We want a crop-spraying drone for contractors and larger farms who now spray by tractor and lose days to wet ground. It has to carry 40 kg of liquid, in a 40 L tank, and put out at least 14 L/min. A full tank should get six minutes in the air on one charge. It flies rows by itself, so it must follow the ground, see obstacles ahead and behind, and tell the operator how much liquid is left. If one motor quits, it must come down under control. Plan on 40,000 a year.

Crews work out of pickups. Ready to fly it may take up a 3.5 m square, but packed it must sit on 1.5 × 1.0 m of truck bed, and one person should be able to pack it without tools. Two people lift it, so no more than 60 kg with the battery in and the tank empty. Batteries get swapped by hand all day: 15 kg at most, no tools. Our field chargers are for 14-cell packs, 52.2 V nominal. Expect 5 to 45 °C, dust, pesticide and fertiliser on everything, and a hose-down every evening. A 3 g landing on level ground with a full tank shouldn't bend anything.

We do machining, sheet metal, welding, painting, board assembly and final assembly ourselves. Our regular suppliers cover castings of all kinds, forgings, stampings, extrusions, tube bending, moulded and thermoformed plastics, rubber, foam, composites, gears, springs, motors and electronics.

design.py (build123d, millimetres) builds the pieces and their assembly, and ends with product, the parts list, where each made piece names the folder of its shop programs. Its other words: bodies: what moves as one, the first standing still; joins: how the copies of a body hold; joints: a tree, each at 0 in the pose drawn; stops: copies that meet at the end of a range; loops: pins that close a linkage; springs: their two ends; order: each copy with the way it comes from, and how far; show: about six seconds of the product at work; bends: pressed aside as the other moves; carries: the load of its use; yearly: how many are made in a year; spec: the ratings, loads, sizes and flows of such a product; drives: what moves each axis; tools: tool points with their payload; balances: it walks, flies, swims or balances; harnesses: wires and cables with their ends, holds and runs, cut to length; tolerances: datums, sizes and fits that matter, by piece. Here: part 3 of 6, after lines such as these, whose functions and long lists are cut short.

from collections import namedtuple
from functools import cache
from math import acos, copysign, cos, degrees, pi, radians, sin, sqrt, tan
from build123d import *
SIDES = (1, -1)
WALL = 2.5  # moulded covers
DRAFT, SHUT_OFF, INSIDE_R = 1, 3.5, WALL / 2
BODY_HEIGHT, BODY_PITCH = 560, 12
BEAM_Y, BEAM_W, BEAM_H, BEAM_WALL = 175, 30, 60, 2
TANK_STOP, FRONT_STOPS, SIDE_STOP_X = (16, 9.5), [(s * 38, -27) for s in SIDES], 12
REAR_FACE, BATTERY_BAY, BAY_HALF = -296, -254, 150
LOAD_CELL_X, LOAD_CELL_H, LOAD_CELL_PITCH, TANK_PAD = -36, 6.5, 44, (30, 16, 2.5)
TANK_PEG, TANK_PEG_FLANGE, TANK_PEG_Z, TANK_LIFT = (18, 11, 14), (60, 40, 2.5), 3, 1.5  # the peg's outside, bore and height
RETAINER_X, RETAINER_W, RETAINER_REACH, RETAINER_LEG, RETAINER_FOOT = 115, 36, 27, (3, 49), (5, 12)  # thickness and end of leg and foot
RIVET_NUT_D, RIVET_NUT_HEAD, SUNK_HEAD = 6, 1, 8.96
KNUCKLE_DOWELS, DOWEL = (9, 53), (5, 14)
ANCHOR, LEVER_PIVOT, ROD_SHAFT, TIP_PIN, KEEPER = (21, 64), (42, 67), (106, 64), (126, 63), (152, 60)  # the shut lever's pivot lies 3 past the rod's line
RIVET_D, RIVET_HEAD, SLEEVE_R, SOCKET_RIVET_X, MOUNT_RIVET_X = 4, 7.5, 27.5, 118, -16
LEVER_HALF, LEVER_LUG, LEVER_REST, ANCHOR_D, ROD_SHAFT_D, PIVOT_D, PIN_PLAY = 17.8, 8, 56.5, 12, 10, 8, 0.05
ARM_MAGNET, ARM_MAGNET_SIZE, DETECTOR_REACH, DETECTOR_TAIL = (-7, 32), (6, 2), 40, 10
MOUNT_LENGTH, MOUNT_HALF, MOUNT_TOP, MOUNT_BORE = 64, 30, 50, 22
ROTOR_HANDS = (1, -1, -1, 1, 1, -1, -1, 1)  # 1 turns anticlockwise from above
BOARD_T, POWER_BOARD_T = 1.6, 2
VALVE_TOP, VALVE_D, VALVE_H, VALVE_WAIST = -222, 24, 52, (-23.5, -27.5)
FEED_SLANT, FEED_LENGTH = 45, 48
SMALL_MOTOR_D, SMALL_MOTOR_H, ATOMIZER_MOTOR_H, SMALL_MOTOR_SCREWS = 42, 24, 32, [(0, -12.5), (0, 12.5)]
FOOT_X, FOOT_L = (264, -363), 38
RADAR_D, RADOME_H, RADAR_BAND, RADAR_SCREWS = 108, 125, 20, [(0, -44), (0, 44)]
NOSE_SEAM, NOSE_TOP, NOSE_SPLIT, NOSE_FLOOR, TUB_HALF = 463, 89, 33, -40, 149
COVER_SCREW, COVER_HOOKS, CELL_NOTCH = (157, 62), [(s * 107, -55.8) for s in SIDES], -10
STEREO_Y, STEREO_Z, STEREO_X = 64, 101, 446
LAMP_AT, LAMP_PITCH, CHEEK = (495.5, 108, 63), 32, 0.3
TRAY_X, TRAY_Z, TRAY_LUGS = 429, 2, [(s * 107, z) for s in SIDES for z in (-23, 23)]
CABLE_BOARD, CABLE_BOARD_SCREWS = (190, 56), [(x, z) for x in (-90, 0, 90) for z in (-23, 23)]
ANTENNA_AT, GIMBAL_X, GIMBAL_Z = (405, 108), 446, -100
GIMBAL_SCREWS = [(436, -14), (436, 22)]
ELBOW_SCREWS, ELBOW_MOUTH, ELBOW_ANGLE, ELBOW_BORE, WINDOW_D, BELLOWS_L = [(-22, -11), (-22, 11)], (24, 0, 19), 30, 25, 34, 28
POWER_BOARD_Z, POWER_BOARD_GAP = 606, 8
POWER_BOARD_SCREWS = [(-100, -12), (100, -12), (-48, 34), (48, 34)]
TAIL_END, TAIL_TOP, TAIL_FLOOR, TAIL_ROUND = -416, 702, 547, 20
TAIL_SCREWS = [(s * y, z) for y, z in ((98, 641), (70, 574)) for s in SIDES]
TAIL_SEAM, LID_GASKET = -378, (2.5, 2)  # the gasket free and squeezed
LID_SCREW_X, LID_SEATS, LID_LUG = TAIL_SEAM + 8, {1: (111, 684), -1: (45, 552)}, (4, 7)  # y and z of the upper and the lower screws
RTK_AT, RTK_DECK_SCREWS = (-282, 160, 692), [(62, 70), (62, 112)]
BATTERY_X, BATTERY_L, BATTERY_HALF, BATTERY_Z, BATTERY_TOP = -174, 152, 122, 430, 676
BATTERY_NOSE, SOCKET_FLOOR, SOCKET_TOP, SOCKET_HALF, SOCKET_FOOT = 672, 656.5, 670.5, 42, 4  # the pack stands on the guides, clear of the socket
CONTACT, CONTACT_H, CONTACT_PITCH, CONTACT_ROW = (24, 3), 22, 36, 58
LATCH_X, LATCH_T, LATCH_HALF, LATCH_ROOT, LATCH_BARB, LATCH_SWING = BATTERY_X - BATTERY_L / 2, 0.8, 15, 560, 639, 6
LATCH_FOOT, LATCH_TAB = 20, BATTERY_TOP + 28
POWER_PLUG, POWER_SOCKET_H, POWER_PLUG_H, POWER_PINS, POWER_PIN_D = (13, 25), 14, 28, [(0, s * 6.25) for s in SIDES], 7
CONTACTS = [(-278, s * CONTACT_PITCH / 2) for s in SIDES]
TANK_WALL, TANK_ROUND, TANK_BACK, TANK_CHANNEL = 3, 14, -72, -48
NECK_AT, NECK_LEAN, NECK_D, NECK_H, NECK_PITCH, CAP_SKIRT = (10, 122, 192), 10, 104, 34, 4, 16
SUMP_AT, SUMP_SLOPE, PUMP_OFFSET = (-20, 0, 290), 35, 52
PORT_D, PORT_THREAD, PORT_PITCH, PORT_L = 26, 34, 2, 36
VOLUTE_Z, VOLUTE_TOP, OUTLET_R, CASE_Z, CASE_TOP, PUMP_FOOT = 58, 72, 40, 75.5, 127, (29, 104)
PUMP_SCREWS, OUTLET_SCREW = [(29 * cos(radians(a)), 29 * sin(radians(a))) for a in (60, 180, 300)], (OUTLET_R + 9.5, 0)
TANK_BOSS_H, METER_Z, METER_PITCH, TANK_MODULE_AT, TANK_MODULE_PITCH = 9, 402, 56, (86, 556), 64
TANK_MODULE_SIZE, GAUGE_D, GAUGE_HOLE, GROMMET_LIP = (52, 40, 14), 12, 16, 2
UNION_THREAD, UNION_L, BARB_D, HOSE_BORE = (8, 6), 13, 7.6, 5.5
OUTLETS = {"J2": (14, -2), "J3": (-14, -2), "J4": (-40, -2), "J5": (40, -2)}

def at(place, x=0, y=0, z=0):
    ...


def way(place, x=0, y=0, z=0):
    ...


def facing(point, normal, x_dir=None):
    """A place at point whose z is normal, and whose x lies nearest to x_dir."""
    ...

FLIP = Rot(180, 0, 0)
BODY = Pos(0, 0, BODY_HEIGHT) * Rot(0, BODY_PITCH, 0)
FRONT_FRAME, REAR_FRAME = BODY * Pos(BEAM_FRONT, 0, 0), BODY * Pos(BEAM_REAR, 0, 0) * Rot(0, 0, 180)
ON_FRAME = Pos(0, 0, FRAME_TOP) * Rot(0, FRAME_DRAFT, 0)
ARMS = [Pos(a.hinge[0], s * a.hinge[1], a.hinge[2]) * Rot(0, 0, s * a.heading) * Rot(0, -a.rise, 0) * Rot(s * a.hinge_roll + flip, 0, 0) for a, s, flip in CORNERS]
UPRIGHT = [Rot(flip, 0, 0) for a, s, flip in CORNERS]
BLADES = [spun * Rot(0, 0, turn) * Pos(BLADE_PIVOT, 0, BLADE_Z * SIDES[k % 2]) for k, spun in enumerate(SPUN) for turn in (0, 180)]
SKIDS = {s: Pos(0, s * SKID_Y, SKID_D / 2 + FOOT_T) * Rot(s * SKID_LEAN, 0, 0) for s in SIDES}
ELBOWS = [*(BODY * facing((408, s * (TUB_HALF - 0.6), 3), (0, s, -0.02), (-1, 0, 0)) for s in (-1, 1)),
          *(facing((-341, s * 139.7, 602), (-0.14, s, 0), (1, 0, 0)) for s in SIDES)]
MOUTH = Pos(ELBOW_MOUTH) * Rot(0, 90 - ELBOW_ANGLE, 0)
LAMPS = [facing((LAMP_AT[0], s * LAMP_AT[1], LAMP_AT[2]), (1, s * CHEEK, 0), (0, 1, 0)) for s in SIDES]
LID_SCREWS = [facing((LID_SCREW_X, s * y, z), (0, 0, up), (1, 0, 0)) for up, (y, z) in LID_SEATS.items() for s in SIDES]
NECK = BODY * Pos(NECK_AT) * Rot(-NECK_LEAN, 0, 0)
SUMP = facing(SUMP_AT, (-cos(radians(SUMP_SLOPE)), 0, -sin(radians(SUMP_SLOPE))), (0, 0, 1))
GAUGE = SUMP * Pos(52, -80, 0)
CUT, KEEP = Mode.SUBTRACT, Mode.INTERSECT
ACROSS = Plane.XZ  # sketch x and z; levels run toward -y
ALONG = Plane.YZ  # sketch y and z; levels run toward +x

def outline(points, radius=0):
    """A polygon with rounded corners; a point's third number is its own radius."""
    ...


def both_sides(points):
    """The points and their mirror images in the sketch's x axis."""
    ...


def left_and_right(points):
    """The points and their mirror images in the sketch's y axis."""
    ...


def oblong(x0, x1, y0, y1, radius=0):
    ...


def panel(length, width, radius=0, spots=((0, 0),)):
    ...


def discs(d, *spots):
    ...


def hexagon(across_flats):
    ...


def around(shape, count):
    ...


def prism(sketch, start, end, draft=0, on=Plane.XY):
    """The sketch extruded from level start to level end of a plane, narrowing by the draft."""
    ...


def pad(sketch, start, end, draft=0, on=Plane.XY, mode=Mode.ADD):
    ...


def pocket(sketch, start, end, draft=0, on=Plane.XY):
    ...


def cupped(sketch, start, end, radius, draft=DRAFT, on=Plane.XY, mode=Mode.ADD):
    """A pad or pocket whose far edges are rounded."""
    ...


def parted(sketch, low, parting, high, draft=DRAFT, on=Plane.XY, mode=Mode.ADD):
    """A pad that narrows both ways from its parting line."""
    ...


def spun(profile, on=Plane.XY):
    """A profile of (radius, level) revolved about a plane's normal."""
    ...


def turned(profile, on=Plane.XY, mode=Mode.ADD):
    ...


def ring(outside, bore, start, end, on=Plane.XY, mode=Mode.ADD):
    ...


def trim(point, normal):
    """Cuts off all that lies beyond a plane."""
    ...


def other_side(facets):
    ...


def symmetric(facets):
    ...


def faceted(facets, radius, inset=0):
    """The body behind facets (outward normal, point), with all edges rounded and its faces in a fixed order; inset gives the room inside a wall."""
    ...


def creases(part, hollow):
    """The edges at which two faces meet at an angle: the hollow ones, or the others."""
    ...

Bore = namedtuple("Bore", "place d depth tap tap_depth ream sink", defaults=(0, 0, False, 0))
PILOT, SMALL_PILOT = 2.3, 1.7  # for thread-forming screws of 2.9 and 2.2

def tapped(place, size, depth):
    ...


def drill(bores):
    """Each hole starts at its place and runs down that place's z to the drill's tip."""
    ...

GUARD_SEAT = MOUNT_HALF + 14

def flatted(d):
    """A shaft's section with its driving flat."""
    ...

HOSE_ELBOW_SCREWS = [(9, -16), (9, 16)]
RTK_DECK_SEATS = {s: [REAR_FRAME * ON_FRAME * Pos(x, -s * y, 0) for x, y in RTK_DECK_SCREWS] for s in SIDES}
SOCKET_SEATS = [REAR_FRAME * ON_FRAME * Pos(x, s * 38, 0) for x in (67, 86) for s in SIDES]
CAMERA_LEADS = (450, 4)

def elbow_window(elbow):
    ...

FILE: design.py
COVER_TOP = [((0.08, 0, 1), (NOSE_SEAM, 0, NOSE_TOP)), ((-1, 0, 0), (430, 0, 0))]
COVER_MIDDLE = symmetric([*COVER_TOP, ((1, 0, 1.1), (494, 0, 83)), ((1, 0, 0), (500, 0, 0)), ((1, 0, -0.2), (500, 0, 40)), ((1, 0, -1), (486, 0, -24)),
                          ((0.05, 0, -1), (NOSE_SEAM, 0, NOSE_FLOOR)), ((0.4, 1, 0), (490, 98, 0))])
COVER_CHEEK = [*COVER_TOP, ((1, CHEEK, 0), LAMP_AT), ((1, CHEEK, 1.1), (493, 93, 87)), ((1, CHEEK, -0.12), (500, 93, 42)), ((0.2, 1, 0.55), (NOSE_SEAM, 138, NOSE_TOP)),
               ((0.2, 1, 0.05), (NOSE_SEAM, 154, NOSE_SPLIT)), ((0.3, 1, -0.1), (NOSE_SEAM, 154, NOSE_SPLIT)), ((0.3, 1, -0.7), (NOSE_SEAM, TUB_HALF - 1, -21)),
               ((0.1, 0, -1), (NOSE_SEAM, 0, -53)), ((0.15, -1, -0.17), (505, 68, 66))]


def cover_skin(inset=0):
    return faceted(COVER_MIDDLE, 6, inset) + faceted(COVER_CHEEK, 6, inset) + faceted(other_side(COVER_CHEEK), 6, inset)


LENSES = [(s * LAMP_PITCH / 2, 0) for s in SIDES]


def make_front_cover():
    screws = [(s * COVER_SCREW[0], COVER_SCREW[1]) for s in SIDES]
    with BuildPart() as cover:
        add(cover_skin())
        pad(panel(16, 10, 5, [(y * 0.98, z) for y, z in screws]), NOSE_SEAM, NOSE_SEAM + 3, 2, ALONG)
        for y, z in COVER_HOOKS:
            pad(panel(36, 12, 3, [(y, z + 0.8)]), NOSE_SEAM, NOSE_SEAM + 16, 3, ALONG)
            pocket(panel(30, 5.5, 1.5, [(y, z)]), NOSE_SEAM, NOSE_SEAM + 13, 3, ALONG)
        add(cover_skin(WALL), mode=CUT)
        trim((NOSE_SEAM, 0, 0), (-1, 0, 0))
        pocket(discs(3.2, *screws), NOSE_SEAM, NOSE_SEAM + 3, on=ALONG)
        pocket(discs(22, *((p.Y, p.Z) for p in (at(lamp, x, y, -WALL / 2) for lamp in LAMPS for x, y in LENSES))), 480, 510, on=ALONG)
    return cover.part


def make_lamp_bezel():
    with BuildPart() as bezel:
        pad(panel(LAMP_PITCH + 29, 29, 14.5), 0, 1.5, 15)
        pocket(discs(21, *LENSES), 0, 1.5)
    return bezel.part


TRAY_SEAT = 8


def make_board_tray():
    length, width = CABLE_BOARD
    with BuildPart() as tray:
        pad(panel(length + 6, width + 6, 5), 0, TRAY_SEAT + 2, DRAFT)
        pad(panel(18, 12, 6, [(x * 0.97, y) for x, y in TRAY_LUGS]), 0, WALL)
        cupped(panel(length + 1.5, width + 1.5, 3), TRAY_SEAT + 2, 2, INSIDE_R, mode=CUT)
        pad(discs(6.5, *CABLE_BOARD_SCREWS), 2, TRAY_SEAT, DRAFT)
        pocket(discs(PILOT, *CABLE_BOARD_SCREWS), 0, TRAY_SEAT)
        pocket(discs(2.6, *TRAY_LUGS), 0, WALL)
    return tray.part


def make_cable_board():
    with BuildPart() as board:
        pad(panel(*CABLE_BOARD, 3), 0, BOARD_T)
        pocket(discs(3.2, *CABLE_BOARD_SCREWS), 0, BOARD_T)
    return board.part


BAR_X, BAR_Z, BAR_SCREW, BAR_SEAT, YOKE_Y = 461, -63, 33, 8, -38
GIMBAL = Pos(GIMBAL_X, 0, GIMBAL_Z)
YOKE_SCREWS = [GIMBAL * facing((0, YOKE_Y - 3, s * 8), (0, -1, 0)) for s in SIDES]
CAMERA_BRACKET_HOLES = [*(Bore(facing((BAR_X, s * BAR_SCREW, BAR_Z), (1, 0, 0)), SMALL_PILOT, 7) for s in SIDES), *(Bore(place, 3.4, 6) for place in YOKE_SCREWS)]


def camera_bracket_moulding():
    with BuildPart() as bracket:
        pad(oblong(428, BAR_X + 0.1, -45, 45, 3), NOSE_FLOOR, NOSE_FLOOR - 3)
        pad(oblong(BAR_X - 5.2, BAR_X + 0.1, -42, 42, 1), NOSE_FLOOR - 3, BAR_Z - 6, 0.55)
        pad(oblong(GIMBAL_X - 14, GIMBAL_X + 13, YOKE_Y - 3.5, YOKE_Y + 0.4, 1), NOSE_FLOOR - 3, GIMBAL_Z - 15, 0.55)
        pocket(discs(3.2, *GIMBAL_SCREWS), NOSE_FLOOR, NOSE_FLOOR - 3)
        pocket(panel(11, 22, 5.5, [CAMERA_LEADS]), NOSE_FLOOR, NOSE_FLOOR - 3)
    return bracket.part


def make_camera_bracket():
    with BuildPart() as bracket:
        add(camera_bracket_moulding())
        drill(CAMERA_BRACKET_HOLES)
    return bracket.part


ELBOW_FACETS = symmetric([((1, 0, tan(radians(ELBOW_ANGLE))), ELBOW_MOUTH), ((0, 1, 0.06), (0, 22, 0)), ((-0.25, 0, 1), (10, 0, 39)),
                          ((-1, 0, 1), (-30, 0, 16)), ((-1, 0, 0.15), (-33, 0, 0)), ((0, 0, -1), (0, 0, -20))])
ELBOW_HOLES = [Bore(MOUTH, ELBOW_BORE, 9.7)]


def elbow_moulding():
    with BuildPart() as elbow:
        add(faceted(ELBOW_FACETS, 5))
        add(faceted(ELBOW_FACETS, 5, 2) - prism(discs(6.5, *ELBOW_SCREWS), 30, -1, 0.6), mode=CUT)
        trim((0, 0, 0), (0, 0, -1))
        pocket(discs(PILOT, *ELBOW_SCREWS), 0, 9)
    return elbow.part


def make_cable_elbow():
    with BuildPart() as elbow:
        add(elbow_moulding())
        drill(ELBOW_HOLES)
    return elbow.part


def folds(*wave):
    """Six folds of (radius, share of the pitch)."""
    return [(r, 1 + 4.2 * (k + share)) for k in range(6) for r, share in wave]


def bellows_bore():
    r = ELBOW_BORE / 2 - 1.5
    return [(r, -4), *folds((r, 0.1), (r + 2, 0.5), (r, 0.9)), (r, BELLOWS_L)]


def make_bellows():
    r = ELBOW_BORE / 2
    with BuildPart() as bellows:
        turned([(r, -4), (r + 1, -2), (r, -2), (r, 0), (r + 2, 0), (r + 2, 0.8), *folds((r, 0), (r + 2.3, 0.4), (r + 2.3, 0.6))[1:], (r, BELLOWS_L - 2), (r, BELLOWS_L), *bellows_bore()[::-1]])
    return bellows.part


# Tail
TAIL_SHOULDER = ((-0.02, 1, 0.8), (REAR_FACE, 146, 654))
TAIL_REAR = ((-1, 0, 0.2), (TAIL_END, 0, 584))
TAIL_FACETS = symmetric([((1, 0, 0), (-250, 0, 0)), ((-0.03, 0, 1), (REAR_FACE, 0, TAIL_TOP)), ((-0.14, 1, 0), (REAR_FACE, 146, 0)), ((-0.03, 0, -1), (REAR_FACE, 0, TAIL_FLOOR)),
                         TAIL_REAR, ((-1, 0, -0.4), TAIL_REAR[1]), TAIL_SHOULDER, ((-0.08, 1, -1), (REAR_FACE, 146, 570))])
TAIL_SADDLE = symmetric([((0.055, 0, -1), (REAR_FACE, 0, TAIL_TOP - 7)), ((0.04, 0.5, -1), (REAR_FACE, 66, TAIL_TOP - 7)), ((1, 0, 0), (-200, 0, 0)), ((-1, 0, 0), (-460, 0, 0)), ((0, 0, 1), (0, 0, 750))])
TAIL_WELL, TAIL_WELL_FLOOR = (REAR_FACE - 38, 48), 681  # the well behind the battery's nose: its end and half width
RADAR_LEAD = (REAR_FACE - 62, 94)
VENTS = panel(3, 22, 1.5, [(REAR_FACE - 12, 29 * (k - 2.5)) for k in range(6)])
LID_HOLES = [Bore(screw * Pos(0, 0, -WALL), SMALL_PILOT, LID_LUG[1] + 2) for screw in LID_SCREWS]


@cache
def tail_skin(inset=0):
    with BuildPart() as skin:
        add(faceted(TAIL_FACETS, TAIL_ROUND, inset))
        add(faceted(TAIL_SADDLE, 12, -inset), mode=CUT)
        fillet(creases(skin.part, False), 12 - inset)
    return skin.part


def tail_well(grown=0):
    end, half = TAIL_WELL
    return outline(both_sides([(REAR_FACE + 1, half + grown), (end - grown, half - 3 + grown, 10 + grown)]))


def tail_room():
    """The inside, less the screw tubes with their ribs and the seats for the lid's lugs."""
    with BuildPart() as room:
        add(tail_skin(WALL))
        for y, z in TAIL_SCREWS:
            pocket(discs(14.5, (y, z)), TAIL_SEAM, REAR_FACE + 1, 0.6, ALONG)
            pocket(panel(2.6, 60, 0, [(y, z + copysign(36, z - POWER_BOARD_Z))]), TAIL_SEAM, REAR_FACE - 26, 0.55, ALONG)
        for screw, outward in zip(LID_SCREWS, (10, -10, 0, 0)):
            x, y, z = at(screw, z=15 - WALL)
            pocket(panel(13.5 + abs(outward), 30, 2.5, [(y + outward / 2, z)]), TAIL_SEAM, x + 7, 0.55, ALONG)
    return room.part

def make_tail_cover():
    with BuildPart() as tail:
        add(tail_skin())
        add(tail_room(), mode=CUT)
        trim((REAR_FACE, 0, 0), (1, 0, 0))
        trim((TAIL_SEAM, 0, 0), (-1, 0, 0))
        pocket(discs(10.5, *TAIL_SCREWS), TAIL_SEAM, REAR_FACE - WALL, 0.6, ALONG)
        pocket(discs(3.4, *TAIL_SCREWS), TAIL_SEAM, REAR_FACE, on=ALONG)
        for s, upper, lower in zip(SIDES, LID_SCREWS, LID_SCREWS[2:]):
            pocket(panel(8, 30, 4, [(0, s * 11)]), 0, 20, -3, upper)
            pocket(discs(8), 0, 5, -5, lower)
        for screw in LID_SCREWS:
            pocket(discs(2.6), 0, -WALL, on=screw)
        pocket(tail_well(), TAIL_WELL_FLOOR, TAIL_TOP)
        pocket(VENTS, 540, 552)
        pocket(discs(13, RADAR_LEAD), 540, 553)
        for elbow in ELBOWS[2:]:
            elbow_window(elbow)
    return tail.part


def lid_moulding():
    """Four lugs reach under the cover's screws, so that the rear face stays plain."""
    lugs = [at(screw, z=-WALL - LID_LUG[1] / 2) for screw in LID_SCREWS]
    section = panel(*LID_LUG, 1, [(lug.Y, lug.Z) for lug in lugs])
    with BuildPart() as lid:
        add(tail_skin())
        add(tail_skin(WALL) - prism(section, TAIL_SEAM, TAIL_END, -0.55, ALONG), mode=CUT)
        trim((TAIL_SEAM - LID_GASKET[1], 0, 0), (1, 0, 0))
        pad(section, TAIL_SEAM, TAIL_SEAM - LID_GASKET[1], -0.55, ALONG)
        pad(section, TAIL_SEAM, LID_SCREW_X + 4.5, 0.55, ALONG)
    return lid.part


def make_tail_lid():
    with BuildPart() as lid:
        add(lid_moulding())
        drill(LID_HOLES)
    return lid.part


def tail_section(x, inset):
    return ALONG.offset(x).to_local_coords(section(tail_skin(inset), ALONG.offset(x), mode=Mode.PRIVATE))


def make_lid_gasket():
    free, squeezed = LID_GASKET
    middle = TAIL_SEAM - squeezed / 2
    with BuildPart() as gasket:
        pad(tail_section(middle, 0) - tail_section(middle, WALL), middle - free / 2, middle + free / 2, on=ALONG)
    return gasket.part


BULKHEAD_T, BULKHEAD_FOOT = 3, 649


def make_tail_bulkhead():  # lines the well, and shuts the tail above the frame round the battery's socket
    with BuildPart() as bulkhead:
        pad(tail_section(REAR_FACE - BULKHEAD_T, WALL - 0.1), REAR_FACE - BULKHEAD_T, REAR_FACE, on=ALONG)
        trim((0, 0, BULKHEAD_FOOT), (0, 0, -1))
        add(prism(tail_well(BULKHEAD_T), -BULKHEAD_T, 25, on=Pos(0, 0, TAIL_WELL_FLOOR)) & tail_skin(WALL - 0.1))
        pocket(tail_well(), TAIL_WELL_FLOOR, TAIL_TOP)
        trim((REAR_FACE, 0, 0), (1, 0, 0))
        pocket(oblong(-SOCKET_HALF, SOCKET_HALF, SOCKET_FLOOR, SOCKET_TOP), REAR_FACE - BULKHEAD_T, REAR_FACE, on=ALONG)
    return bulkhead.part


RTK_BAR = [((-1, 0, 0.02), (REAR_FACE, 0, 650)), ((1, 0, 0.02), (BATTERY_BAY, 0, 640)), ((0, -1, 0.03), (0, 49, 640)), ((0.3, 0, 1), (REAR_FACE, 0, TAIL_TOP + 1)), ((1, 0, 1), (BATTERY_BAY, 0, 682)),
           ((0.3, -0.25, 1), (REAR_FACE, 80, TAIL_TOP + 1)), ((0.3, 1, 1.2), (REAR_FACE, 108, TAIL_TOP + 1)), ((0, 1, 0.03), (0, 158, 640)), ((0, 0, -1), (0, 0, 620))]


def shoulder_way():
    """The room that the tail's shoulder takes from the antenna's pedestal."""
    (_, _, slope), (x, y, z) = TAIL_SHOULDER
    return prism(outline([(y + 0.5 + 10 * slope, z - 10), (y + 0.5 - 20 * slope, z + 20), (y - 25, z - 10)]), x, x - 20, on=ALONG)


def rtk_skin(inset=0):
    i = inset
    return faceted(RTK_BAR, 4, i) + spun([(0, -i), (23 - i, -i, 3 - i), (28 - i, -26), (30.5 - i, -70), (0, -70)], Pos(RTK_AT))


@cache
def make_left_rtk_deck():
    x, y, z = RTK_AT
    seats = RTK_DECK_SEATS[1]
    wells = [(p.X, p.Y) for p in (at(seat, z=WALL / 2) for seat in seats)]
    with BuildPart() as deck:
        add(rtk_skin())
        add(rtk_skin(WALL) - prism(discs(19, *wells), 700, 630, 0.6), mode=CUT)
        trim(at(seats[0]), way(seats[0], z=-1))
        add(prism(discs(15, *wells), 700, 630, 0.6) & prism(panel(200, 200), WALL, 80, on=seats[0]), mode=CUT)
        add(shoulder_way(), mode=CUT)
        pocket(discs(4, *wells), 630, 700)
        pocket(discs(12.2, (x, y)), z - WALL, z)
    return deck.part


def make_right_rtk_deck():
    with BuildPart() as deck:
        add(make_left_rtk_deck())
        mirror(about=Plane.XZ, mode=Mode.REPLACE)
    return deck.part


POWER_BOARD_OUTLINE = left_and_right([(108, -20), (108, 2), (90, 24), (58, 26), (56, 68)])


def make_power_board():
    with BuildPart() as board:
        pad(outline(POWER_BOARD_OUTLINE, 3), 0, POWER_BOARD_T)
        pocket(discs(3.2, *POWER_BOARD_SCREWS), 0, POWER_BOARD_T)
        pocket(panel(*CONTACT, CONTACT[1] / 2, [(s * CONTACT_PITCH / 2, CONTACT_ROW) for s in SIDES]), 0, POWER_BOARD_T)
        for spot in OUTLETS.values():
            pocket(discs(POWER_PIN_D, *POWER_PINS), 0, POWER_BOARD_T, on=Pos(*spot))
    return board.part


# Tank and pumps
TANK_SEAT = tuple(at(BODY, NECK_AT[0], 0, BEAM_H / 2 + LOAD_CELL_H + 1.8))
TANK_ROOF = [((0, 0, 1), (0, 0, 746)), ((0.24, 0, 1), (50, 0, 746)), ((0.85, 0, 1), (226, 0, 704)), ((-1, 0, 1), (-93, 0, 728))]
TANK_SIDES = [((1, 0, 0.08), (280, 0, 620)), ((0.88, 1, 0.04), (280, 72, 620)), ((-0.025, 1, 0), (-62, 204, 0)), ((-1, 0.6, 0), (-66, 204, 0)), ((-1, 0, 0), (-93, 0, 0))]
TANK_CHAMFERS = [((0.74, 0.65, 1), (128, 208, 694)), ((-0.025, 1, 1), (-62, 204, 724)), ((-1, 0.6, 1.1), (-66, 204, 724)), ((-0.17, 1, -0.7), (-62, 204, 638))]
TANK_TOP = symmetric([*TANK_ROOF, *TANK_SIDES, *TANK_CHAMFERS, *(((-tan(radians(BODY_PITCH + s * 0.6)), 0, -1), TANK_SEAT) for s in SIDES)])
TANK_FLANK = ((0.08, 1, -0.03), (6, 150, 560))
TANK_BELLY = symmetric([TANK_FLANK, ((-0.4, 1, -0.03), (-30, 152, 560)), ((0.13, 1, -0.25), (8, 143, 323)), ((-1, 0, 0), (TANK_BACK, 0, 0)), ((-1, 0, -tan(radians(SUMP_SLOPE))), SUMP_AT),
                        ((0, 0, -1), (0, 0, 256)), ((0.44, 0, -1), (34, 0, 256)), ((1, 0, -0.55), (211, 0, 338)), ((1, 0, 0), (235, 0, 0)), ((1, 1, 0), (235, 104, 0)),
                        ((0.2, 0, 1), (0, 0, 640))])
TANK_GROOVE = symmetric([((0, 0, -1), (0, 0, 731)), ((0.03, 1, -0.5), (0, 40, 731)), ((-1, 0, 0), (-140, 0, 0)), ((1, 0, 0), (170, 0, 0)), ((0, 0, 1), (0, 0, 770))])
TANK_NICHE = symmetric([((1, 0, 0), (TANK_CHANNEL, 0, 0)), ((0.5, 1, 0), (TANK_CHANNEL, 40, 0)), ((0.8, 0, 1), (TANK_CHANNEL, 0, 500)), ((-1, 0, 0), (-110, 0, 0)), ((0, 0, -1), (0, 0, 280))])
# The floors of the recesses that stiffen each side of the belly, in x and z
TANK_PANELS = [[(15, 461), (67, 451), (86, 362), (47, 353)], [(106, 445), (166, 433), (123, 359)], [(-1, 538), (53, 526), (59, 487), (5, 499)], [(85, 520), (155, 505), (159, 467), (91, 480)]]
TANK_PANEL_DEPTH, TANK_PANEL_RAMP = 2.2, 35  # no deeper than the wall shrinks away from the mould
TANK_HOLES = [Bore(NECK.inverse() * SUMP, 25, 16), Bore(NECK.inverse() * GAUGE, GAUGE_HOLE, 11)]


def tank_creases(part, hollow):
    return [edge for edge in creases(part, hollow) if at(NECK.inverse(), *edge @ 0.5).Z < CAP_SKIRT - 0.1]


def tank_body(inset=0):
    """The tank's outside, or the room inside a wall, in the axes of its filler neck."""
    (lean, _, fall), (x, y, z) = TANK_FLANK
    floor = facing((0, y + lean * x + fall * z - TANK_PANEL_DEPTH - inset, 0), (-lean, -1, -fall), (1, 0, 0))
    with BuildPart() as body:
        add([faceted(facets, TANK_ROUND, inset) for facets in (TANK_TOP, TANK_BELLY)])
        add([faceted(facets, 8, -inset) for facets in (TANK_GROOVE, TANK_NICHE)], mode=CUT)
        pad(discs(NECK_D - 2 * inset), -40, CAP_SKIRT, on=NECK)
        fillet(tank_creases(body.part, True), 5 + inset)
        fillet(tank_creases(body.part, False), 5 - inset)
        for corners in TANK_PANELS:
            recess = prism(Face(outline(corners, 4).wire().offset_2d(0.1 + inset * tan(radians(TANK_PANEL_RAMP / 2)))), 0, -TANK_PANEL_DEPTH - 1, TANK_PANEL_RAMP - 90, floor)
            add([recess, recess.mirror(Plane.XZ)], mode=CUT)
    return body.part.moved(NECK.inverse())


def make_tank():
    with BuildPart() as tank:
        add(tank_body())
        add(tank_body(TANK_WALL), mode=CUT)
        drill(TANK_HOLES)
    return tank.part


CAP_SEAL, CAP_SEAL_D, CAP_THREAD = 2, (NECK_D - NECK_PITCH + 0.2, NECK_D - 14), (NECK_D, NECK_PITCH, CAP_SKIRT, NECK_H + 0.5)
CAP_FLOOR, VENT_D = NECK_H + 0.85 * CAP_SEAL, 8


def make_tank_neck():  # welded on for its cut thread
    r, foot = NECK_D / 2, CAP_SKIRT - 16
    with BuildPart() as neck:
        turned([(r - 5.6, NECK_H), (r, NECK_H), (r, CAP_SKIRT), (r - 3.2, CAP_SKIRT), (r - 3.4, foot), (r - 5.25, foot)])
    return neck.part


def nut_bore(thread, floor, cut):  # cut, for want of an unscrewing core
    """A nut's bore from the seal's floor to its mouth, as moulded or with its thread cut."""
    d, pitch, mouth, end = thread
    r = (d - pitch) / 2
    return [(r - 0.2, floor), (r - 0.2, end), *([(d / 2, end), (d / 2, mouth)] if cut else [(r, mouth)])]


def make_tank_cap(cut=True):
    r, top = NECK_D / 2, CAP_FLOOR
    with BuildPart() as cap:
        turned([(r + 3.4, CAP_SKIRT), (r + 3, top + 3, 2), (14, top + 3), (13, top + 7), (VENT_D / 2, top + 7), (VENT_D / 2, top + 4), (10.5, top + 4), (11.5, top), *nut_bore(CAP_THREAD, top, cut)])
        pad(around(oblong(r + 2, r + 9, -2, 2), 12), CAP_SKIRT, top + 1, DRAFT)
        pad(around(oblong(13, r - 2, -1, 1), 6), top + 3, top + 5, DRAFT)
    return cap.part


def make_cap_seal():
    with BuildPart() as seal:
        ring(*CAP_SEAL_D, 0, CAP_SEAL)
    return seal.part


def make_tank_boss():
    with BuildPart() as boss:
        turned([(0, 0), (8, 0), (8, 2), (4, 2), (3.8, TANK_BOSS_H), (PILOT / 2, TANK_BOSS_H), (PILOT / 2, 1.5), (0, 1.5)])
    return boss.part


def on_flank(side):
    """The place on the tank's flank from which a peg points through its retainer's eye."""
    normal, point = (Vector(x, side * y, z) for x, y, z in TANK_FLANK)
    eye, out = at(BODY, RETAINER_X, side * (BEAM_Y - RETAINER_REACH), TANK_PEG_Z), normal.normalized()
    return facing(eye - out * (eye - point).dot(out), out, way(BODY, x=1))


TANK_PEGS = [on_flank(s) for s in SIDES]


def make_tank_peg():  # hot-plate welded to the flank behind the beam, in a jig that locates on the tank's three seats
    (d, bore, high), (length, width, flange) = TANK_PEG, TANK_PEG_FLANGE
    with BuildPart() as peg:
        pad(panel(length, width, 12), 0, flange, DRAFT)
        pad(discs(d + 0.2), flange, high, DRAFT)
        pocket(discs(bore), high, flange, DRAFT)
        fillet(creases(peg.part, True), 1.5)
    return peg.part


# The hand nuts crush their O-rings into a cone round the spigot; the strainer cap presses its own on a flat face. Both by 15%
PORT_ENTRY, NUT_LIP, SEAL_Z, STRAINER_LIP = PORT_L - 12, PORT_L + 1.6, PORT_L + 0.55, PORT_L + 2.1
STRAINER_L = 80
STRAINER_END = STRAINER_L - PORT_ENTRY + 0.2
NUT_THREAD = (PORT_THREAD, PORT_PITCH, PORT_ENTRY + 2, PORT_L + 0.5)


def make_tank_outlet():
    r, end = PORT_D / 2, PUMP_OFFSET - PORT_ENTRY
    with BuildPart() as outlet:
        turned([(10.33, -2), (12.3, -2), (12.4, 0), (21, 0), (21, 3), (r + 0.12, 3), (r - 0.12, end), (10, end)])
    return outlet.part


CROSS_PORTS = [Rot(90 * k, 0, 0) for k in range(4)]


def cross_port(k):
    """The bore of one port; the strainer passes through the first and the third."""
    mouth = [(13.3, PORT_L - 1.7), (15, PORT_L)] if k else [(13.3, PORT_L)]
    return spun([(0, 0), (11 if k % 2 else 12.9, 0), (13.15, PORT_ENTRY - 1), *mouth, (0, PORT_L)], CROSS_PORTS[k])


def make_sump_cross():
    with BuildPart() as cross:
        Sphere(18)
        for port in CROSS_PORTS:
            turned([(0, 0), (15.8, 0), (15.8, PORT_ENTRY - 1), (PORT_THREAD / 2, PORT_ENTRY), (PORT_THREAD / 2, PORT_L), (0, PORT_L)], port)
        for k in range(4):
            add(cross_port(k), mode=CUT)
    return cross.part


def make_hand_nut(cut=True):
    r = PORT_THREAD / 2
    with BuildPart() as nut:
        turned([(r + 3.2, PORT_ENTRY + 2), (r + 2.9, NUT_LIP + 3), (13.3, NUT_LIP + 3), (13.3, NUT_LIP), *nut_bore(NUT_THREAD, NUT_LIP, cut)])
        pad(around(oblong(r + 2, r + 6, -1.5, 1.5), 16), PORT_ENTRY + 2, NUT_LIP + 2, DRAFT)
    return nut.part


def make_strainer_cap(cut=True):
    r, lip = PORT_THREAD / 2, STRAINER_LIP
    with BuildPart() as cap:
        turned([(r + 3.2, PORT_ENTRY + 2), (r + 2.9, lip + 3), (15.6, lip + 3), (15, STRAINER_END + 3, 2), (0, STRAINER_END + 3), (0, STRAINER_END),
                (12.4, STRAINER_END), (12.8, lip), *nut_bore(NUT_THREAD, lip, cut)])
        pad(around(oblong(14, r + 2.6, -2, 2), 6), lip + 3, lip + 18, DRAFT)
    return cap.part


def keyhole(d, tower, ears=0):
    """The pump chamber's plan: a round, the way up to its outlet, and ears for four screws."""
    with BuildSketch() as plan:
        Circle(d / 2)
        with Locations((OUTLET_R / 2, 0)):
            SlotCenterToCenter(OUTLET_R, tower)
        if ears:
            with PolarLocations(14.5, 3, 60):
                SlotCenterToCenter(29, ears)
            SlotCenterPoint((OUTLET_R, 0), OUTLET_SCREW, ears)
        fillet([v for v in plan.vertices() if abs(Vector(v).length - d / 2) < 0.01], 2)
    return plan.sketch


IMPELLER_NOSE, THRUST_WASHER = VOLUTE_TOP - 7, (8.5, 4.1, 1)
SPIDER_TOP = IMPELLER_NOSE - 0.1 - THRUST_WASHER[2]
PUMP_OUTLET = Pos(OUTLET_R, 0, VOLUTE_Z) * FLIP
VOLUTE_HOLES = [tapped(PUMP_OUTLET, UNION_THREAD[0], 10)]


def volute_moulding():
    floor = VOLUTE_Z + WALL
    with BuildPart() as volute:
        pad(keyhole(50, 16, 8), VOLUTE_TOP, VOLUTE_Z, DRAFT)
        pad(discs(PORT_D + 0.4), VOLUTE_Z, PORT_ENTRY, 0.55)
        pocket(keyhole(44, 10), VOLUTE_TOP, floor, DRAFT)
        pad(discs(13, (OUTLET_R, 0)), floor, VOLUTE_Z + 7, DRAFT)
        pocket(discs(21), floor, PORT_ENTRY, -0.6)
        # a spider in the inlet carries the pin's end and the thrust washer
        pad(around(oblong(0, 11.5, -1, 1), 3), floor, floor - 6, DRAFT)
        parted(discs(8), floor - 6, floor, SPIDER_TOP)
        pocket(discs(PUMP_PIN[0] + 0.1), floor - 6, SPIDER_TOP)
        pocket(discs(6, (OUTLET_R, 0)), VOLUTE_Z + 7, VOLUTE_Z, 0.6)
        pocket(discs(3.4, *PUMP_SCREWS), VOLUTE_TOP, VOLUTE_Z, 0.55)
        pocket(discs(PILOT + 0.1, OUTLET_SCREW), VOLUTE_TOP, floor, 0.55)
    return volute.part


def make_volute():
    with BuildPart() as volute:
        add(volute_moulding())
        drill(VOLUTE_HOLES)
    return volute.part


GASKET = (VOLUTE_TOP - 0.1, VOLUTE_TOP + 1.1)  # squeezed from 1.2 to 1


def make_pump_gasket():
    with BuildPart() as gasket:
        pad(keyhole(50, 16, 8), *GASKET)
        pocket(keyhole(44, 10), *GASKET)
        pocket(discs(3.2, *PUMP_SCREWS, OUTLET_SCREW), *GASKET)
    return gasket.part


MAGNET_Z, MAGNET_H, CAN_TOP, PUMP_PIN = 76.5, 10, 94, (4, 32)


def make_pump_can():  # parts the liquid from the motor
    with BuildPart() as can:
        pad(keyhole(50, 16, 8), VOLUTE_TOP + 1, CASE_Z)
        pad(discs(26.4), CASE_Z, CAN_TOP, 0.6)
        pocket(discs(23), VOLUTE_TOP + 1, CAN_TOP - 2, 0.6)
        pad(discs(9), CAN_TOP - 2, MAGNET_Z + MAGNET_H + 0.3, DRAFT)
        pocket(discs(PUMP_PIN[0]), MAGNET_Z, CAN_TOP - 2)
        pocket(discs(3.2, *PUMP_SCREWS, OUTLET_SCREW), VOLUTE_TOP, CASE_Z)
    return can.part


IMPELLER_HOLES = [Bore(Pos(0, 0, MAGNET_Z + MAGNET_H), PUMP_PIN[0] + 0.2, 25)]


def impeller_moulding():
    back = VOLUTE_TOP - 3
    with BuildPart() as impeller:
        pad(discs(40), back, back + 2)
        pad(around(oblong(7, 18.5, 3, 5), 6), back, VOLUTE_Z + WALL + 0.7, DRAFT)
        parted(discs(9.2), IMPELLER_NOSE, back, MAGNET_Z + MAGNET_H, 0.55)
        pocket(discs(3.6), MAGNET_Z + MAGNET_H, IMPELLER_NOSE, 0.6)
    return impeller.part


def make_impeller():
    with BuildPart() as impeller:
        add(impeller_moulding())
        drill(IMPELLER_HOLES)
    return impeller.part


PUMP_MOTOR = Pos(0, 0, CASE_TOP - WALL) * FLIP
CUP_TOP = CASE_TOP - WALL - SMALL_MOTOR_H


def make_magnet_cup():
    with BuildPart() as cup:
        turned([(18.15, MAGNET_Z), (20.3, MAGNET_Z), (20, CUP_TOP - 2, 4), (6, CUP_TOP - 2, INSIDE_R), (6, CUP_TOP), (0, CUP_TOP), (0, CAN_TOP + 1.5), (16.9, CAN_TOP + 1.5, 1.5),
                (17, MAGNET_Z + MAGNET_H), (18.03, MAGNET_Z + MAGNET_H)])
        pocket(flatted(5.05), CAN_TOP, CUP_TOP)
    return cup.part


FOOT_FACE = TANK_BOSS_H - PUMP_OFFSET
PUMP_LEAD_Z = CASE_TOP - 6
PUMP_CASE_HOLES = [*(Bore(facing((FOOT_FACE, s * PUMP_FOOT[0], PUMP_FOOT[1]), (-1, 0, 0)), 3.2, 6) for s in SIDES),
                   *(Bore(Rot(0, 0, s * 120) * facing((25, 0, PUMP_LEAD_Z), (1, 0, 0)), 6, 7) for s in SIDES)]


def pump_case_moulding():
    with BuildPart() as case:
        pad(discs(50.4), CASE_Z, CASE_TOP, 0.6)
        pad(oblong(FOOT_FACE - 0.23, FOOT_FACE + 3.27, -35, 35, 1), CASE_Z, PUMP_FOOT[1] + 7, 0.55)
        pad(panel(22, 2.6, 0, [(FOOT_FACE + 12, s * 11) for s in SIDES]), CASE_Z, PUMP_FOOT[1] + 5, 0.55)
        fillet([edge for edge in creases(case.part, True) if edge.length > 20], 1)
        pad(discs(52), CASE_Z, CASE_Z + 12, 0.6)
        pad(around(oblong(-33, -20, -4, 4, 3), 3), CASE_Z, CASE_Z + 8, 0.6)
        cupped(discs(45.4), CASE_Z, CASE_TOP - WALL, 1.15, 0.6, mode=CUT)
        pocket(discs(3.4, *SMALL_MOTOR_SCREWS), CASE_Z, CASE_TOP)
        pocket(discs(PILOT + 0.1, *PUMP_SCREWS), CASE_Z, CASE_Z + 8, 0.55)
    return case.part


def make_pump_case():
    with BuildPart() as case:
        add(pump_case_moulding())
        drill(PUMP_CASE_HOLES)
    return case.part


def make_pump_guard():
    with BuildPart() as guard:
        cupped(outline(both_sides([(26, 26, 22), (-14, 26, 20), (-42, 12, 6)])), 0, 17, INSIDE_R + WALL, 6)
        cupped(outline(both_sides([(23.5, 23.5, 19.5), (-13.4, 23.5, 17.5), (-39.5, 10.5, 3.5)])), 0, 17 - WALL, INSIDE_R, 6, mode=CUT)
        pad(discs(11, *SMALL_MOTOR_SCREWS), 16, 0, DRAFT)
        pocket(discs(7, *SMALL_MOTOR_SCREWS), 17, WALL, DRAFT)
        pocket(discs(3.4, *SMALL_MOTOR_SCREWS), 0, WALL)
    return guard.part


# Bought parts
CAP_HEADS = {3: (5.5, 2.5), 4: (7, 3), 5: (8.5, 4), 6: (10, 5)}
FLATS = {3: 5.5, 4: 7, 5: 8, 8: 13, 10: 16, 12: 18}


@cache
def cap_screw(d, length):  # ISO 4762
    head, key = CAP_HEADS[d]
    with BuildPart() as screw:
        turned([(0, d), (head / 2 - 0.3, d), (head / 2, d - 0.3), (head / 2, 0), (d / 2, 0), (d / 2, -length), (0, -length)])
        pocket(hexagon(key), d, d / 2)
    return screw.part


def make_retainer_screw():  # ISO 10642 M4 x 16
    r = SUNK_HEAD / 2
    with BuildPart() as screw:
        turned([(0, 0), (r, 0), (2, 2 - r), (2, -16), (0, -16)])
        pocket(hexagon(2.5), 0, -1.5)
    return screw.part


@cache
def tapping_screw(length, d=2.9):  # pan head
    head, high = {2.2: (4.2, 1.8), 2.9: (5.5, 2.4), 4.2: (8, 3.5)}[d]
    with BuildPart() as screw:
        turned([(0, high), (head / 3, high), (head / 2, 0.55 * high), (head / 2, 0), (d / 2, 0), (d / 2, 0.8 * d - length), (0.1 * d, -length), (0, -length)])
        pocket(hexagon(0.7 * d), high, 0.4 * high)
    return screw.part


def hex_bolt(d, length, head):  # ISO 4017
    with BuildPart() as bolt:
        pad(hexagon(FLATS[d]), 0, head)
        pad(discs(d), 0, -length)
    return bolt.part


@cache
def hex_nut(d, high, collar=0):
    with BuildPart() as nut:
        pad(hexagon(FLATS[d]), 0, high)
        if collar:
            pad(discs(FLATS[d] - 0.5), high, high + collar, 15)
        pocket(discs(d), 0, high + collar)
    return nut.part


@cache
def sleeve(outside, bore, length):
    with BuildPart() as part:
        ring(outside, bore, 0, length)
    return part.part


def make_knuckle_screw():  # ISO 7380 M6 x 20: the arm's harness slides over its head
    with BuildPart() as screw:
        turned([(0, 3.3), (2.2, 3.3), (4.75, 1.3), (5.25, 0.5), (5.25, 0), (3, 0), (3, -20), (0, -20)])
        pocket(hexagon(4), 3.3, 1)
    return screw.part


def make_diamond_pin():  # its two lands hold the knuckle's roll and forgive the holes' distance
    d, length = DOWEL
    with BuildPart() as pin:
        pad(discs(d + 0.02), 0, length / 2)
        pad(discs(d - 0.05), length / 2, length)
        pocket(discs(d + 1) - outline([(0.65 * d, 0), (0, 0.4 * d), (-0.65 * d, 0), (0, -0.4 * d)]), length / 2, length)
    return pin.part


def make_pivot_screw():  # head, neck and thread of ISO 7379
    r, top = (PIVOT_D - PIN_PLAY) / 2, LEVER_LUG + 5.5
    with BuildPart() as screw:
        turned([(0, top), (6.5, top), (6.5, LEVER_LUG), (r, LEVER_LUG), (r, 0), (2.3, 0), (2.3, -2.6), (3, -2.6), (3, -11), (0, -11)])
        pocket(hexagon(4), top, top - 3.3)
    return screw.part


def make_tip_pin():  # ISO 8752, 4 x 24, as driven in
    with BuildPart() as pin:
        turned(both_sides([(1.2, 12), (1.6, 12), (2, 11.25)]))
        pocket(oblong(0, 3, -0.24, 0.24), -12, 12)
    return pin.part


def make_guard_bush():
    with BuildPart() as bush:
        turned([(1.6, 0), (5, 0), (5, -1), (2.5, -1), (2.5, MOUNT_HALF - GUARD_SEAT), (1.6, MOUNT_HALF - GUARD_SEAT)])
    return bush.part


def make_tank_vent():
    r = VENT_D / 2
    with BuildPart() as vent:
        turned([(r - 1.2, 1), (r + 2, 1), (r + 2, 0), (r + 0.15, 0), (r + 0.15, -3), (r + 0.7, -3), (r, -4.5), (1, -13), (0, -13), (0, -12), (r - 1.2, -4)])
    return vent.part


def make_rivet_nut():
    with BuildPart() as nut:
        turned([(2.35, RIVET_NUT_HEAD), (4.5, RIVET_NUT_HEAD), (4.5, 0), (RIVET_NUT_D / 2, 0), (RIVET_NUT_D / 2, -10), (2, -10), (2, -5.5), (2.35, -5.5)])
    return nut.part


def make_circlip():  # DIN 471, 25 x 1.2
    with BuildPart() as clip:
        pad(discs(28.7, (0, 0.6)), 0, 1.2)
        pad(oblong(-6, 6, -16, -8, 1.5), 0, 1.2)
        pocket(discs(23.9), 0, 1.2)
        pocket(oblong(-2.1, 2.1, -20, 0), 0, 1.2)
        pocket(discs(2, (-4.1, -13.7), (4.1, -13.7)), 0, 1.2)
    return clip.part


def make_small_stator(high=SMALL_MOTOR_H):
    with BuildPart() as stator:
        ring(35, 5.1, 0, high - 4)
        pocket(discs(3, *SMALL_MOTOR_SCREWS), 0, 7)
    return stator.part


def make_small_rotor(shaft_end, thread=0, high=SMALL_MOTOR_H):
    r = SMALL_MOTOR_D / 2
    with BuildPart() as rotor:
        turned([(0, 1), (2.5, 1), (2.5, high - 3.9), (18, high - 3.9), (18, 8), (r, 8), (r, high), (0, high)])
        pad(flatted(5), high, shaft_end)
        if thread:
            pad(discs(5), high, shaft_end - 12)
            pad(discs(4), shaft_end, shaft_end + thread)
    return rotor.part


def make_valve():
    with BuildPart() as valve:
        turned([(2.5, 10), (3.8, 10), (3.8, 0), (VALVE_D / 2, 0), (VALVE_D / 2, 14 - VALVE_H), (8, 12 - VALVE_H), (8, -VALVE_H), (3.8, -VALVE_H), (3.8, -VALVE_H - 8), (2.5, -VALVE_H - 8)])
        ring(VALVE_D, VALVE_D - 2, *VALVE_WAIST, mode=CUT)
    return valve.part


RADAR_CAN, RADAR_SOCKET = 36, 18


def make_radar():
    with BuildPart() as radar:
        turned([(0, -RADAR_CAN), (33, -RADAR_CAN, 3), (33, 0), (RADAR_D / 2 + 0.5, 0), (RADAR_D / 2 + 0.5, RADAR_BAND), (RADAR_D / 2 - 2.2, RADAR_BAND), (RADAR_D / 2 - 2.2, RADAR_BAND + 5),
                (12, RADAR_BAND + 5), (12, RADAR_BAND + 14), (0, RADAR_BAND + 14)])
        for z in (RADAR_BAND - 10, RADAR_BAND - 4):
            ring(RADAR_D + 2, RADAR_D - 1, z, z + 1, mode=CUT)
        pad(panel(16, 88, 3), RADAR_BAND + 14, RADAR_BAND + 112)  # antenna array
        pad(discs(14, (RADAR_SOCKET, 0)), -RADAR_CAN, -RADAR_CAN - 4)
        pocket(discs(4, *RADAR_SCREWS), 0, 10)
    return radar.part


def make_stereo_camera():
    with BuildPart() as camera:
        turned([(0, -8), (7.45, -8), (7.45, 0), (8.5, 0), (8.5, 1.5), (5, 1.5), (4, 0.3), (0, 0.8)])
    return camera.part


def make_stereo_bar():
    with BuildPart() as bar:
        pad(outline(left_and_right([(75, -9, 8), (75, 8, 8), (40, 11, 20)])), 0, 15, 3)
        pocket(discs(12, *((s * STEREO_Y, 0) for s in SIDES)), 15, 13, 20)
        pocket(discs(6, *((s * BAR_SCREW, 0) for s in SIDES)), 15, BAR_SEAT)
        pocket(discs(2.6, *((s * BAR_SCREW, 0) for s in SIDES)), 0, 15)
    return bar.part


def make_gimbal_motor():
    with BuildPart() as motor:
        pad(discs(32), -YOKE_Y, 20, on=ACROSS)
        pocket(discs(8.1), 20, 28, on=ACROSS)
        pocket(discs(3, (0, -8), (0, 8)), -YOKE_Y, -YOKE_Y - 7, on=ACROSS)
    return motor.part


def make_pilot_camera():
    with BuildPart() as camera:
        pad(panel(34, 34, 11), -19.8, 19.8, on=ACROSS)
        pad(discs(8), 19, 27.9, on=ACROSS)
        turned([(0, 10), (16, 10), (15, 24), (11, 24), (9, 21), (0, 22.5)], ALONG)
    return camera.part


def make_lamp():
    with BuildPart() as lamp:
        pad(panel(LAMP_PITCH + 24, 25, 12.5), -WALL, -WALL - 12)
        for spot in LENSES:
            turned([(0, -WALL), (10.4, -WALL), (10.4, 1.5), (9, 1.5), (4, -1), (0, 1)], Pos(*spot))
    return lamp.part


def make_radio_antenna():
    with BuildPart() as antenna:
        turned([(0, 10), (4, 10), (4, 0), (7, 0), (7, -14), (5.5, -18), (5, -112, 4), (0, -112)])
    return antenna.part


def make_rtk_antenna():
    with BuildPart() as antenna:
        turned([(0, -11), (6, -11), (6, 0), (21, 0), (20, 34, 4), (0, 34)])
    return antenna.part


def make_module(length, width, high, pitch=None):
    """A sealed box with two screw ears."""
    pitch = pitch or length + 10
    with BuildPart() as module:
        pad(panel(length, width, 5), 0, high, 2)
        pad(panel(pitch + 9, 10, 5), 0, 3)
        pocket(discs(3.2, (-pitch / 2, 0), (pitch / 2, 0)), 0, 3)
    return module.part


METER_PORT = (12, 33, 13)
METER_PORTS = [facing((-s * METER_PORT[0], out * METER_PORT[1], METER_PORT[2]), (0, out, 0)) for out in (-1, 1) for s in SIDES]


def make_flow_meter():
    x, y, z = METER_PORT
    with BuildPart() as meter:
        add(make_module(46, 60, 26, METER_PITCH))
        for d, mode in ((17, Mode.ADD), (HOSE_BORE, CUT)):
            pad(discs(d, (-x, z), (x, z)), -y, y, on=ACROSS, mode=mode)
        for place in METER_PORTS:
            pocket(discs(UNION_THREAD[0]), 0, -UNION_THREAD[1] - 1, on=place)
    return meter.part


def make_hose_union():  # the nut squeezes the hose on a barb inside it
    d, length = UNION_THREAD
    with BuildPart() as union:
        turned([(HOSE_BORE / 2, -length), (d / 2, -length), (d / 2, 0), (6, 0), (6, 2), (7, 2), (7, UNION_L, 1.5), (HOSE_BORE / 2, UNION_L)])
        pad(around(oblong(6.5, 8, -1, 1), 8), 2, UNION_L - 2)
    return union.part


def make_hose_clip():
    with BuildPart() as clip:
        ring(10.6, BARB_D, -7, 0)
        pad(oblong(4.5, 7.5, -2.5, 2.5, 1), -6, -1)
    return clip.part


def make_feed_pipe():
    with BuildPart() as pipe:
        turned([(HOSE_BORE / 2, 0), (3.5, 0), (3.5, FEED_LENGTH - 8), (BARB_D / 2, FEED_LENGTH - 8), (BARB_D / 2, FEED_LENGTH), (HOSE_BORE / 2, FEED_LENGTH)])
    return pipe.part


def make_strainer():
    with BuildPart() as strainer:
        ring(24, 22, 0, STRAINER_L)
        pocket(around(oblong(5, 15, -3, 3), 6), 6, STRAINER_L - 20)  # the mesh spans these windows
    return strainer.part


def make_level_gauge():
    r, barb = GAUGE_D / 2, -TANK_WALL - GROMMET_LIP
    with BuildPart() as gauge:
        turned([(0, 12), (9, 12, 2), (9, GROMMET_LIP), (r, GROMMET_LIP), (r, barb), (r + 0.6, barb), (r, barb - 4), (r, -16), (0, -20)])
    return gauge.part


def make_gauge_grommet():
    r, bore, inside = GAUGE_HOLE / 2 + 0.15, GAUGE_D / 2 - 0.15, -TANK_WALL - 0.2
    with BuildPart() as grommet:
        turned([(bore, GROMMET_LIP), (r + 3, GROMMET_LIP), (r + 3, 0), (r, 0), (r, inside), (r + 0.8, inside), (r - 0.5, -TANK_WALL - GROMMET_LIP), (bore, -TANK_WALL - GROMMET_LIP)])
    return grommet.part


def make_tank_stop():
    d, high = TANK_STOP
    with BuildPart() as stop:
        turned([(0, 0), (d / 2, 0), (d / 2, high, 7), (0, high)])
    return stop.part


def make_rivet(grip):  # as set
    r, head = RIVET_D / 2, RIVET_HEAD / 2
    with BuildPart() as rivet:
        turned([(1.1, 0), (head, 0), (r, r - head), (r, -grip - 0.1), (1.3 * r, -grip - 0.2), (1.3 * r, -grip - 1.5), (r, -grip - 3), (1.1, -grip - 3)])
    return rivet.part


HOSE_ELBOW_DROP, HOSE_ELBOW_REACH = 26, 11


def hose_elbow_ports(side):
    return [facing(Vector(out) * HOSE_ELBOW_REACH + (0, 0, HOSE_ELBOW_DROP), out) for out in ((-1, 0, 0), (0, -side, 0))]


def make_hose_elbow(side):
    with BuildPart() as elbow:
        pad(oblong(-8, 13, -21, 21, 4), 0, 3)
        pad(panel(16, 16, 4), 0, HOSE_ELBOW_DROP + 8)
        for place in hose_elbow_ports(side):
            pad(discs(14), 0, -HOSE_ELBOW_REACH, on=place)
        for place in hose_elbow_ports(side):
            pocket(discs(HOSE_BORE), 0, -HOSE_ELBOW_REACH - 2, on=place)
            pocket(discs(UNION_THREAD[0]), 0, -UNION_THREAD[1] - 0.8, on=place)
        pocket(discs(3.2, *HOSE_ELBOW_SCREWS), 0, 3)
    return elbow.part

def make_detector():  # its tip lies over the magnet of the open arm
    with BuildPart() as detector:
        pad(oblong(-DETECTOR_TAIL, DETECTOR_REACH + 4, -6, 6, 3), 0, 5)
        pocket(discs(3.2), 0, 5)
    return detector.part


def make_battery_socket():
    """Its foot is screwed to the rear frame, so that the board's solder carries only current."""
    seat = REAR_FRAME * ON_FRAME
    with BuildPart() as socket:
        pad(oblong(REAR_FACE, -260, -30, 30), 640, SOCKET_TOP)
        trim(at(seat), way(seat, z=-1))
        pad(oblong(60, 92, -44, 44, 3), 0, SOCKET_FOOT, on=seat)
        pad(oblong(REAR_FACE - POWER_BOARD_GAP, REAR_FACE, -SOCKET_HALF, SOCKET_HALF), SOCKET_FLOOR, SOCKET_TOP)
        pad(panel(*CONTACT, 1, CONTACTS), SOCKET_TOP, SOCKET_TOP + CONTACT_H)
        chamfer(socket.edges().group_by(Axis.Z)[-1], 0.8)
        for place in SOCKET_SEATS:
            pocket(discs(4.5), 0, SOCKET_FOOT, on=place)
    return socket.part


def make_power_socket():
    with BuildPart() as socket:
        pad(panel(*POWER_PLUG, 4), 0, POWER_SOCKET_H)
        pocket(panel(POWER_PLUG[0] - 3, POWER_PLUG[1] - 3, 2.5), 4, POWER_SOCKET_H)
    return socket.part


def make_power_plug():
    with BuildPart() as sealed_plug:
        pad(panel(POWER_PLUG[0] - 3, POWER_PLUG[1] - 3, 2.5), 4, POWER_SOCKET_H)
        pad(panel(*POWER_PLUG, 4), POWER_SOCKET_H, POWER_PLUG_H)
    return sealed_plug.part


def make_battery():
    x, top = BATTERY_X, BATTERY_TOP
    with BuildPart() as battery:
        pad(panel(BATTERY_L, 2 * BATTERY_HALF, 22, [(x, 0)]), BATTERY_Z, top)
        chamfer(battery.edges().group_by(Axis.Z)[-1], 6)
        pad(oblong(REAR_FACE + 2, x - 30, -46, 46, 8), BATTERY_NOSE, top + 22, 5)
        pad(outline(left_and_right([(100, top - 2), (80, top + 30, 12)])), x - 12, x + 12, on=ALONG)  # handle
        pocket(outline(left_and_right([(78, top - 12, 5), (70, top + 18, 6)])), x - 28, x + 28, on=ALONG)
        pocket(panel(CONTACT[0] + 2, CONTACT[1] + 0.1, 1, CONTACTS), BATTERY_NOSE, BATTERY_NOSE + CONTACT_H)
        pocket(panel(4.6, 12, 0, [(x + 16, s * BATTERY_HALF) for s in SIDES]), BATTERY_Z, top)
        pocket(panel(6, 7, 0, [(x + s * BATTERY_L / 2, 22 * k) for s in SIDES for k in range(-3, 4)]), BATTERY_Z + 20, top - 60)  # cooling grooves
        face, back = LATCH_X, LATCH_X + LATCH_T
        room = back + (LATCH_TAB - LATCH_ROOT) * tan(radians(LATCH_SWING))
        pocket(outline([(face - 1, LATCH_ROOT), (back, LATCH_ROOT), (room, LATCH_TAB), (face - 10, LATCH_TAB), (face - 10, LATCH_BARB)]), -LATCH_HALF - 1, LATCH_HALF + 1, on=ACROSS)
        pocket(oblong(face, back, LATCH_ROOT - LATCH_FOOT, LATCH_ROOT), -LATCH_HALF, LATCH_HALF, on=ACROSS)
    return battery.part


def make_battery_latch():
    """A spring leaf on the pack. Its barb snaps under the rear frame's top, and a thumb beside the handle frees it."""
    face, barb, foot = LATCH_X, BATTERY_BAY - 4, LATCH_ROOT - LATCH_FOOT
    former = outline([(face, foot - 5), (face + 5, foot - 5), (face + 5, LATCH_TAB + 5), (face, LATCH_TAB + 5),
                      (face, LATCH_BARB, 0.5), (barb, LATCH_BARB + 1.2, 1.4), (barb, LATCH_BARB - 3, 2), (face, LATCH_BARB - 20, 2)])
    strip = (former - offset(former, -LATCH_T)) & oblong(barb - 1, face + 2, foot, LATCH_TAB)
    with BuildPart() as latch:
        pad(strip, -LATCH_HALF, LATCH_HALF, on=ACROSS)
    return latch.part


def laid(shape, frames, *spots):
    """A copy of the shape at every spot of every frame."""
    return [frame * spot * shape for frame in frames for spot in spots or [Pos()]]


def level(spots, z, turn=Pos()):
    return [Pos(x, y, z) * turn for x, y in spots]


def sideways(spots, y):
    """Places on a face at y, looking away from the middle; spots are (x, z)."""
    return [facing((x, y, z), (0, y, 0)) for x, z in spots]


ORIGIN = Pos()
HINGES = [arm * up for arm, up in zip(ARMS, UPRIGHT)]
KEEPERS = [arm * Pos(*KEEPER) * up for arm, up in zip(ARMS, UPRIGHT)]
CCW_BLADES, CW_BLADES = ([place for k, place in enumerate(BLADES) if ROTOR_HANDS[k // 2] == hand] for hand in SIDES)
LANCE_MOTORS = (5, 7)
PLAIN_MOTORS = [k for k in range(8) if k not in LANCE_MOTORS]
FEET = [SKIDS[s] * Pos(x, 0, 0) for s in SIDES for x in FOOT_X]
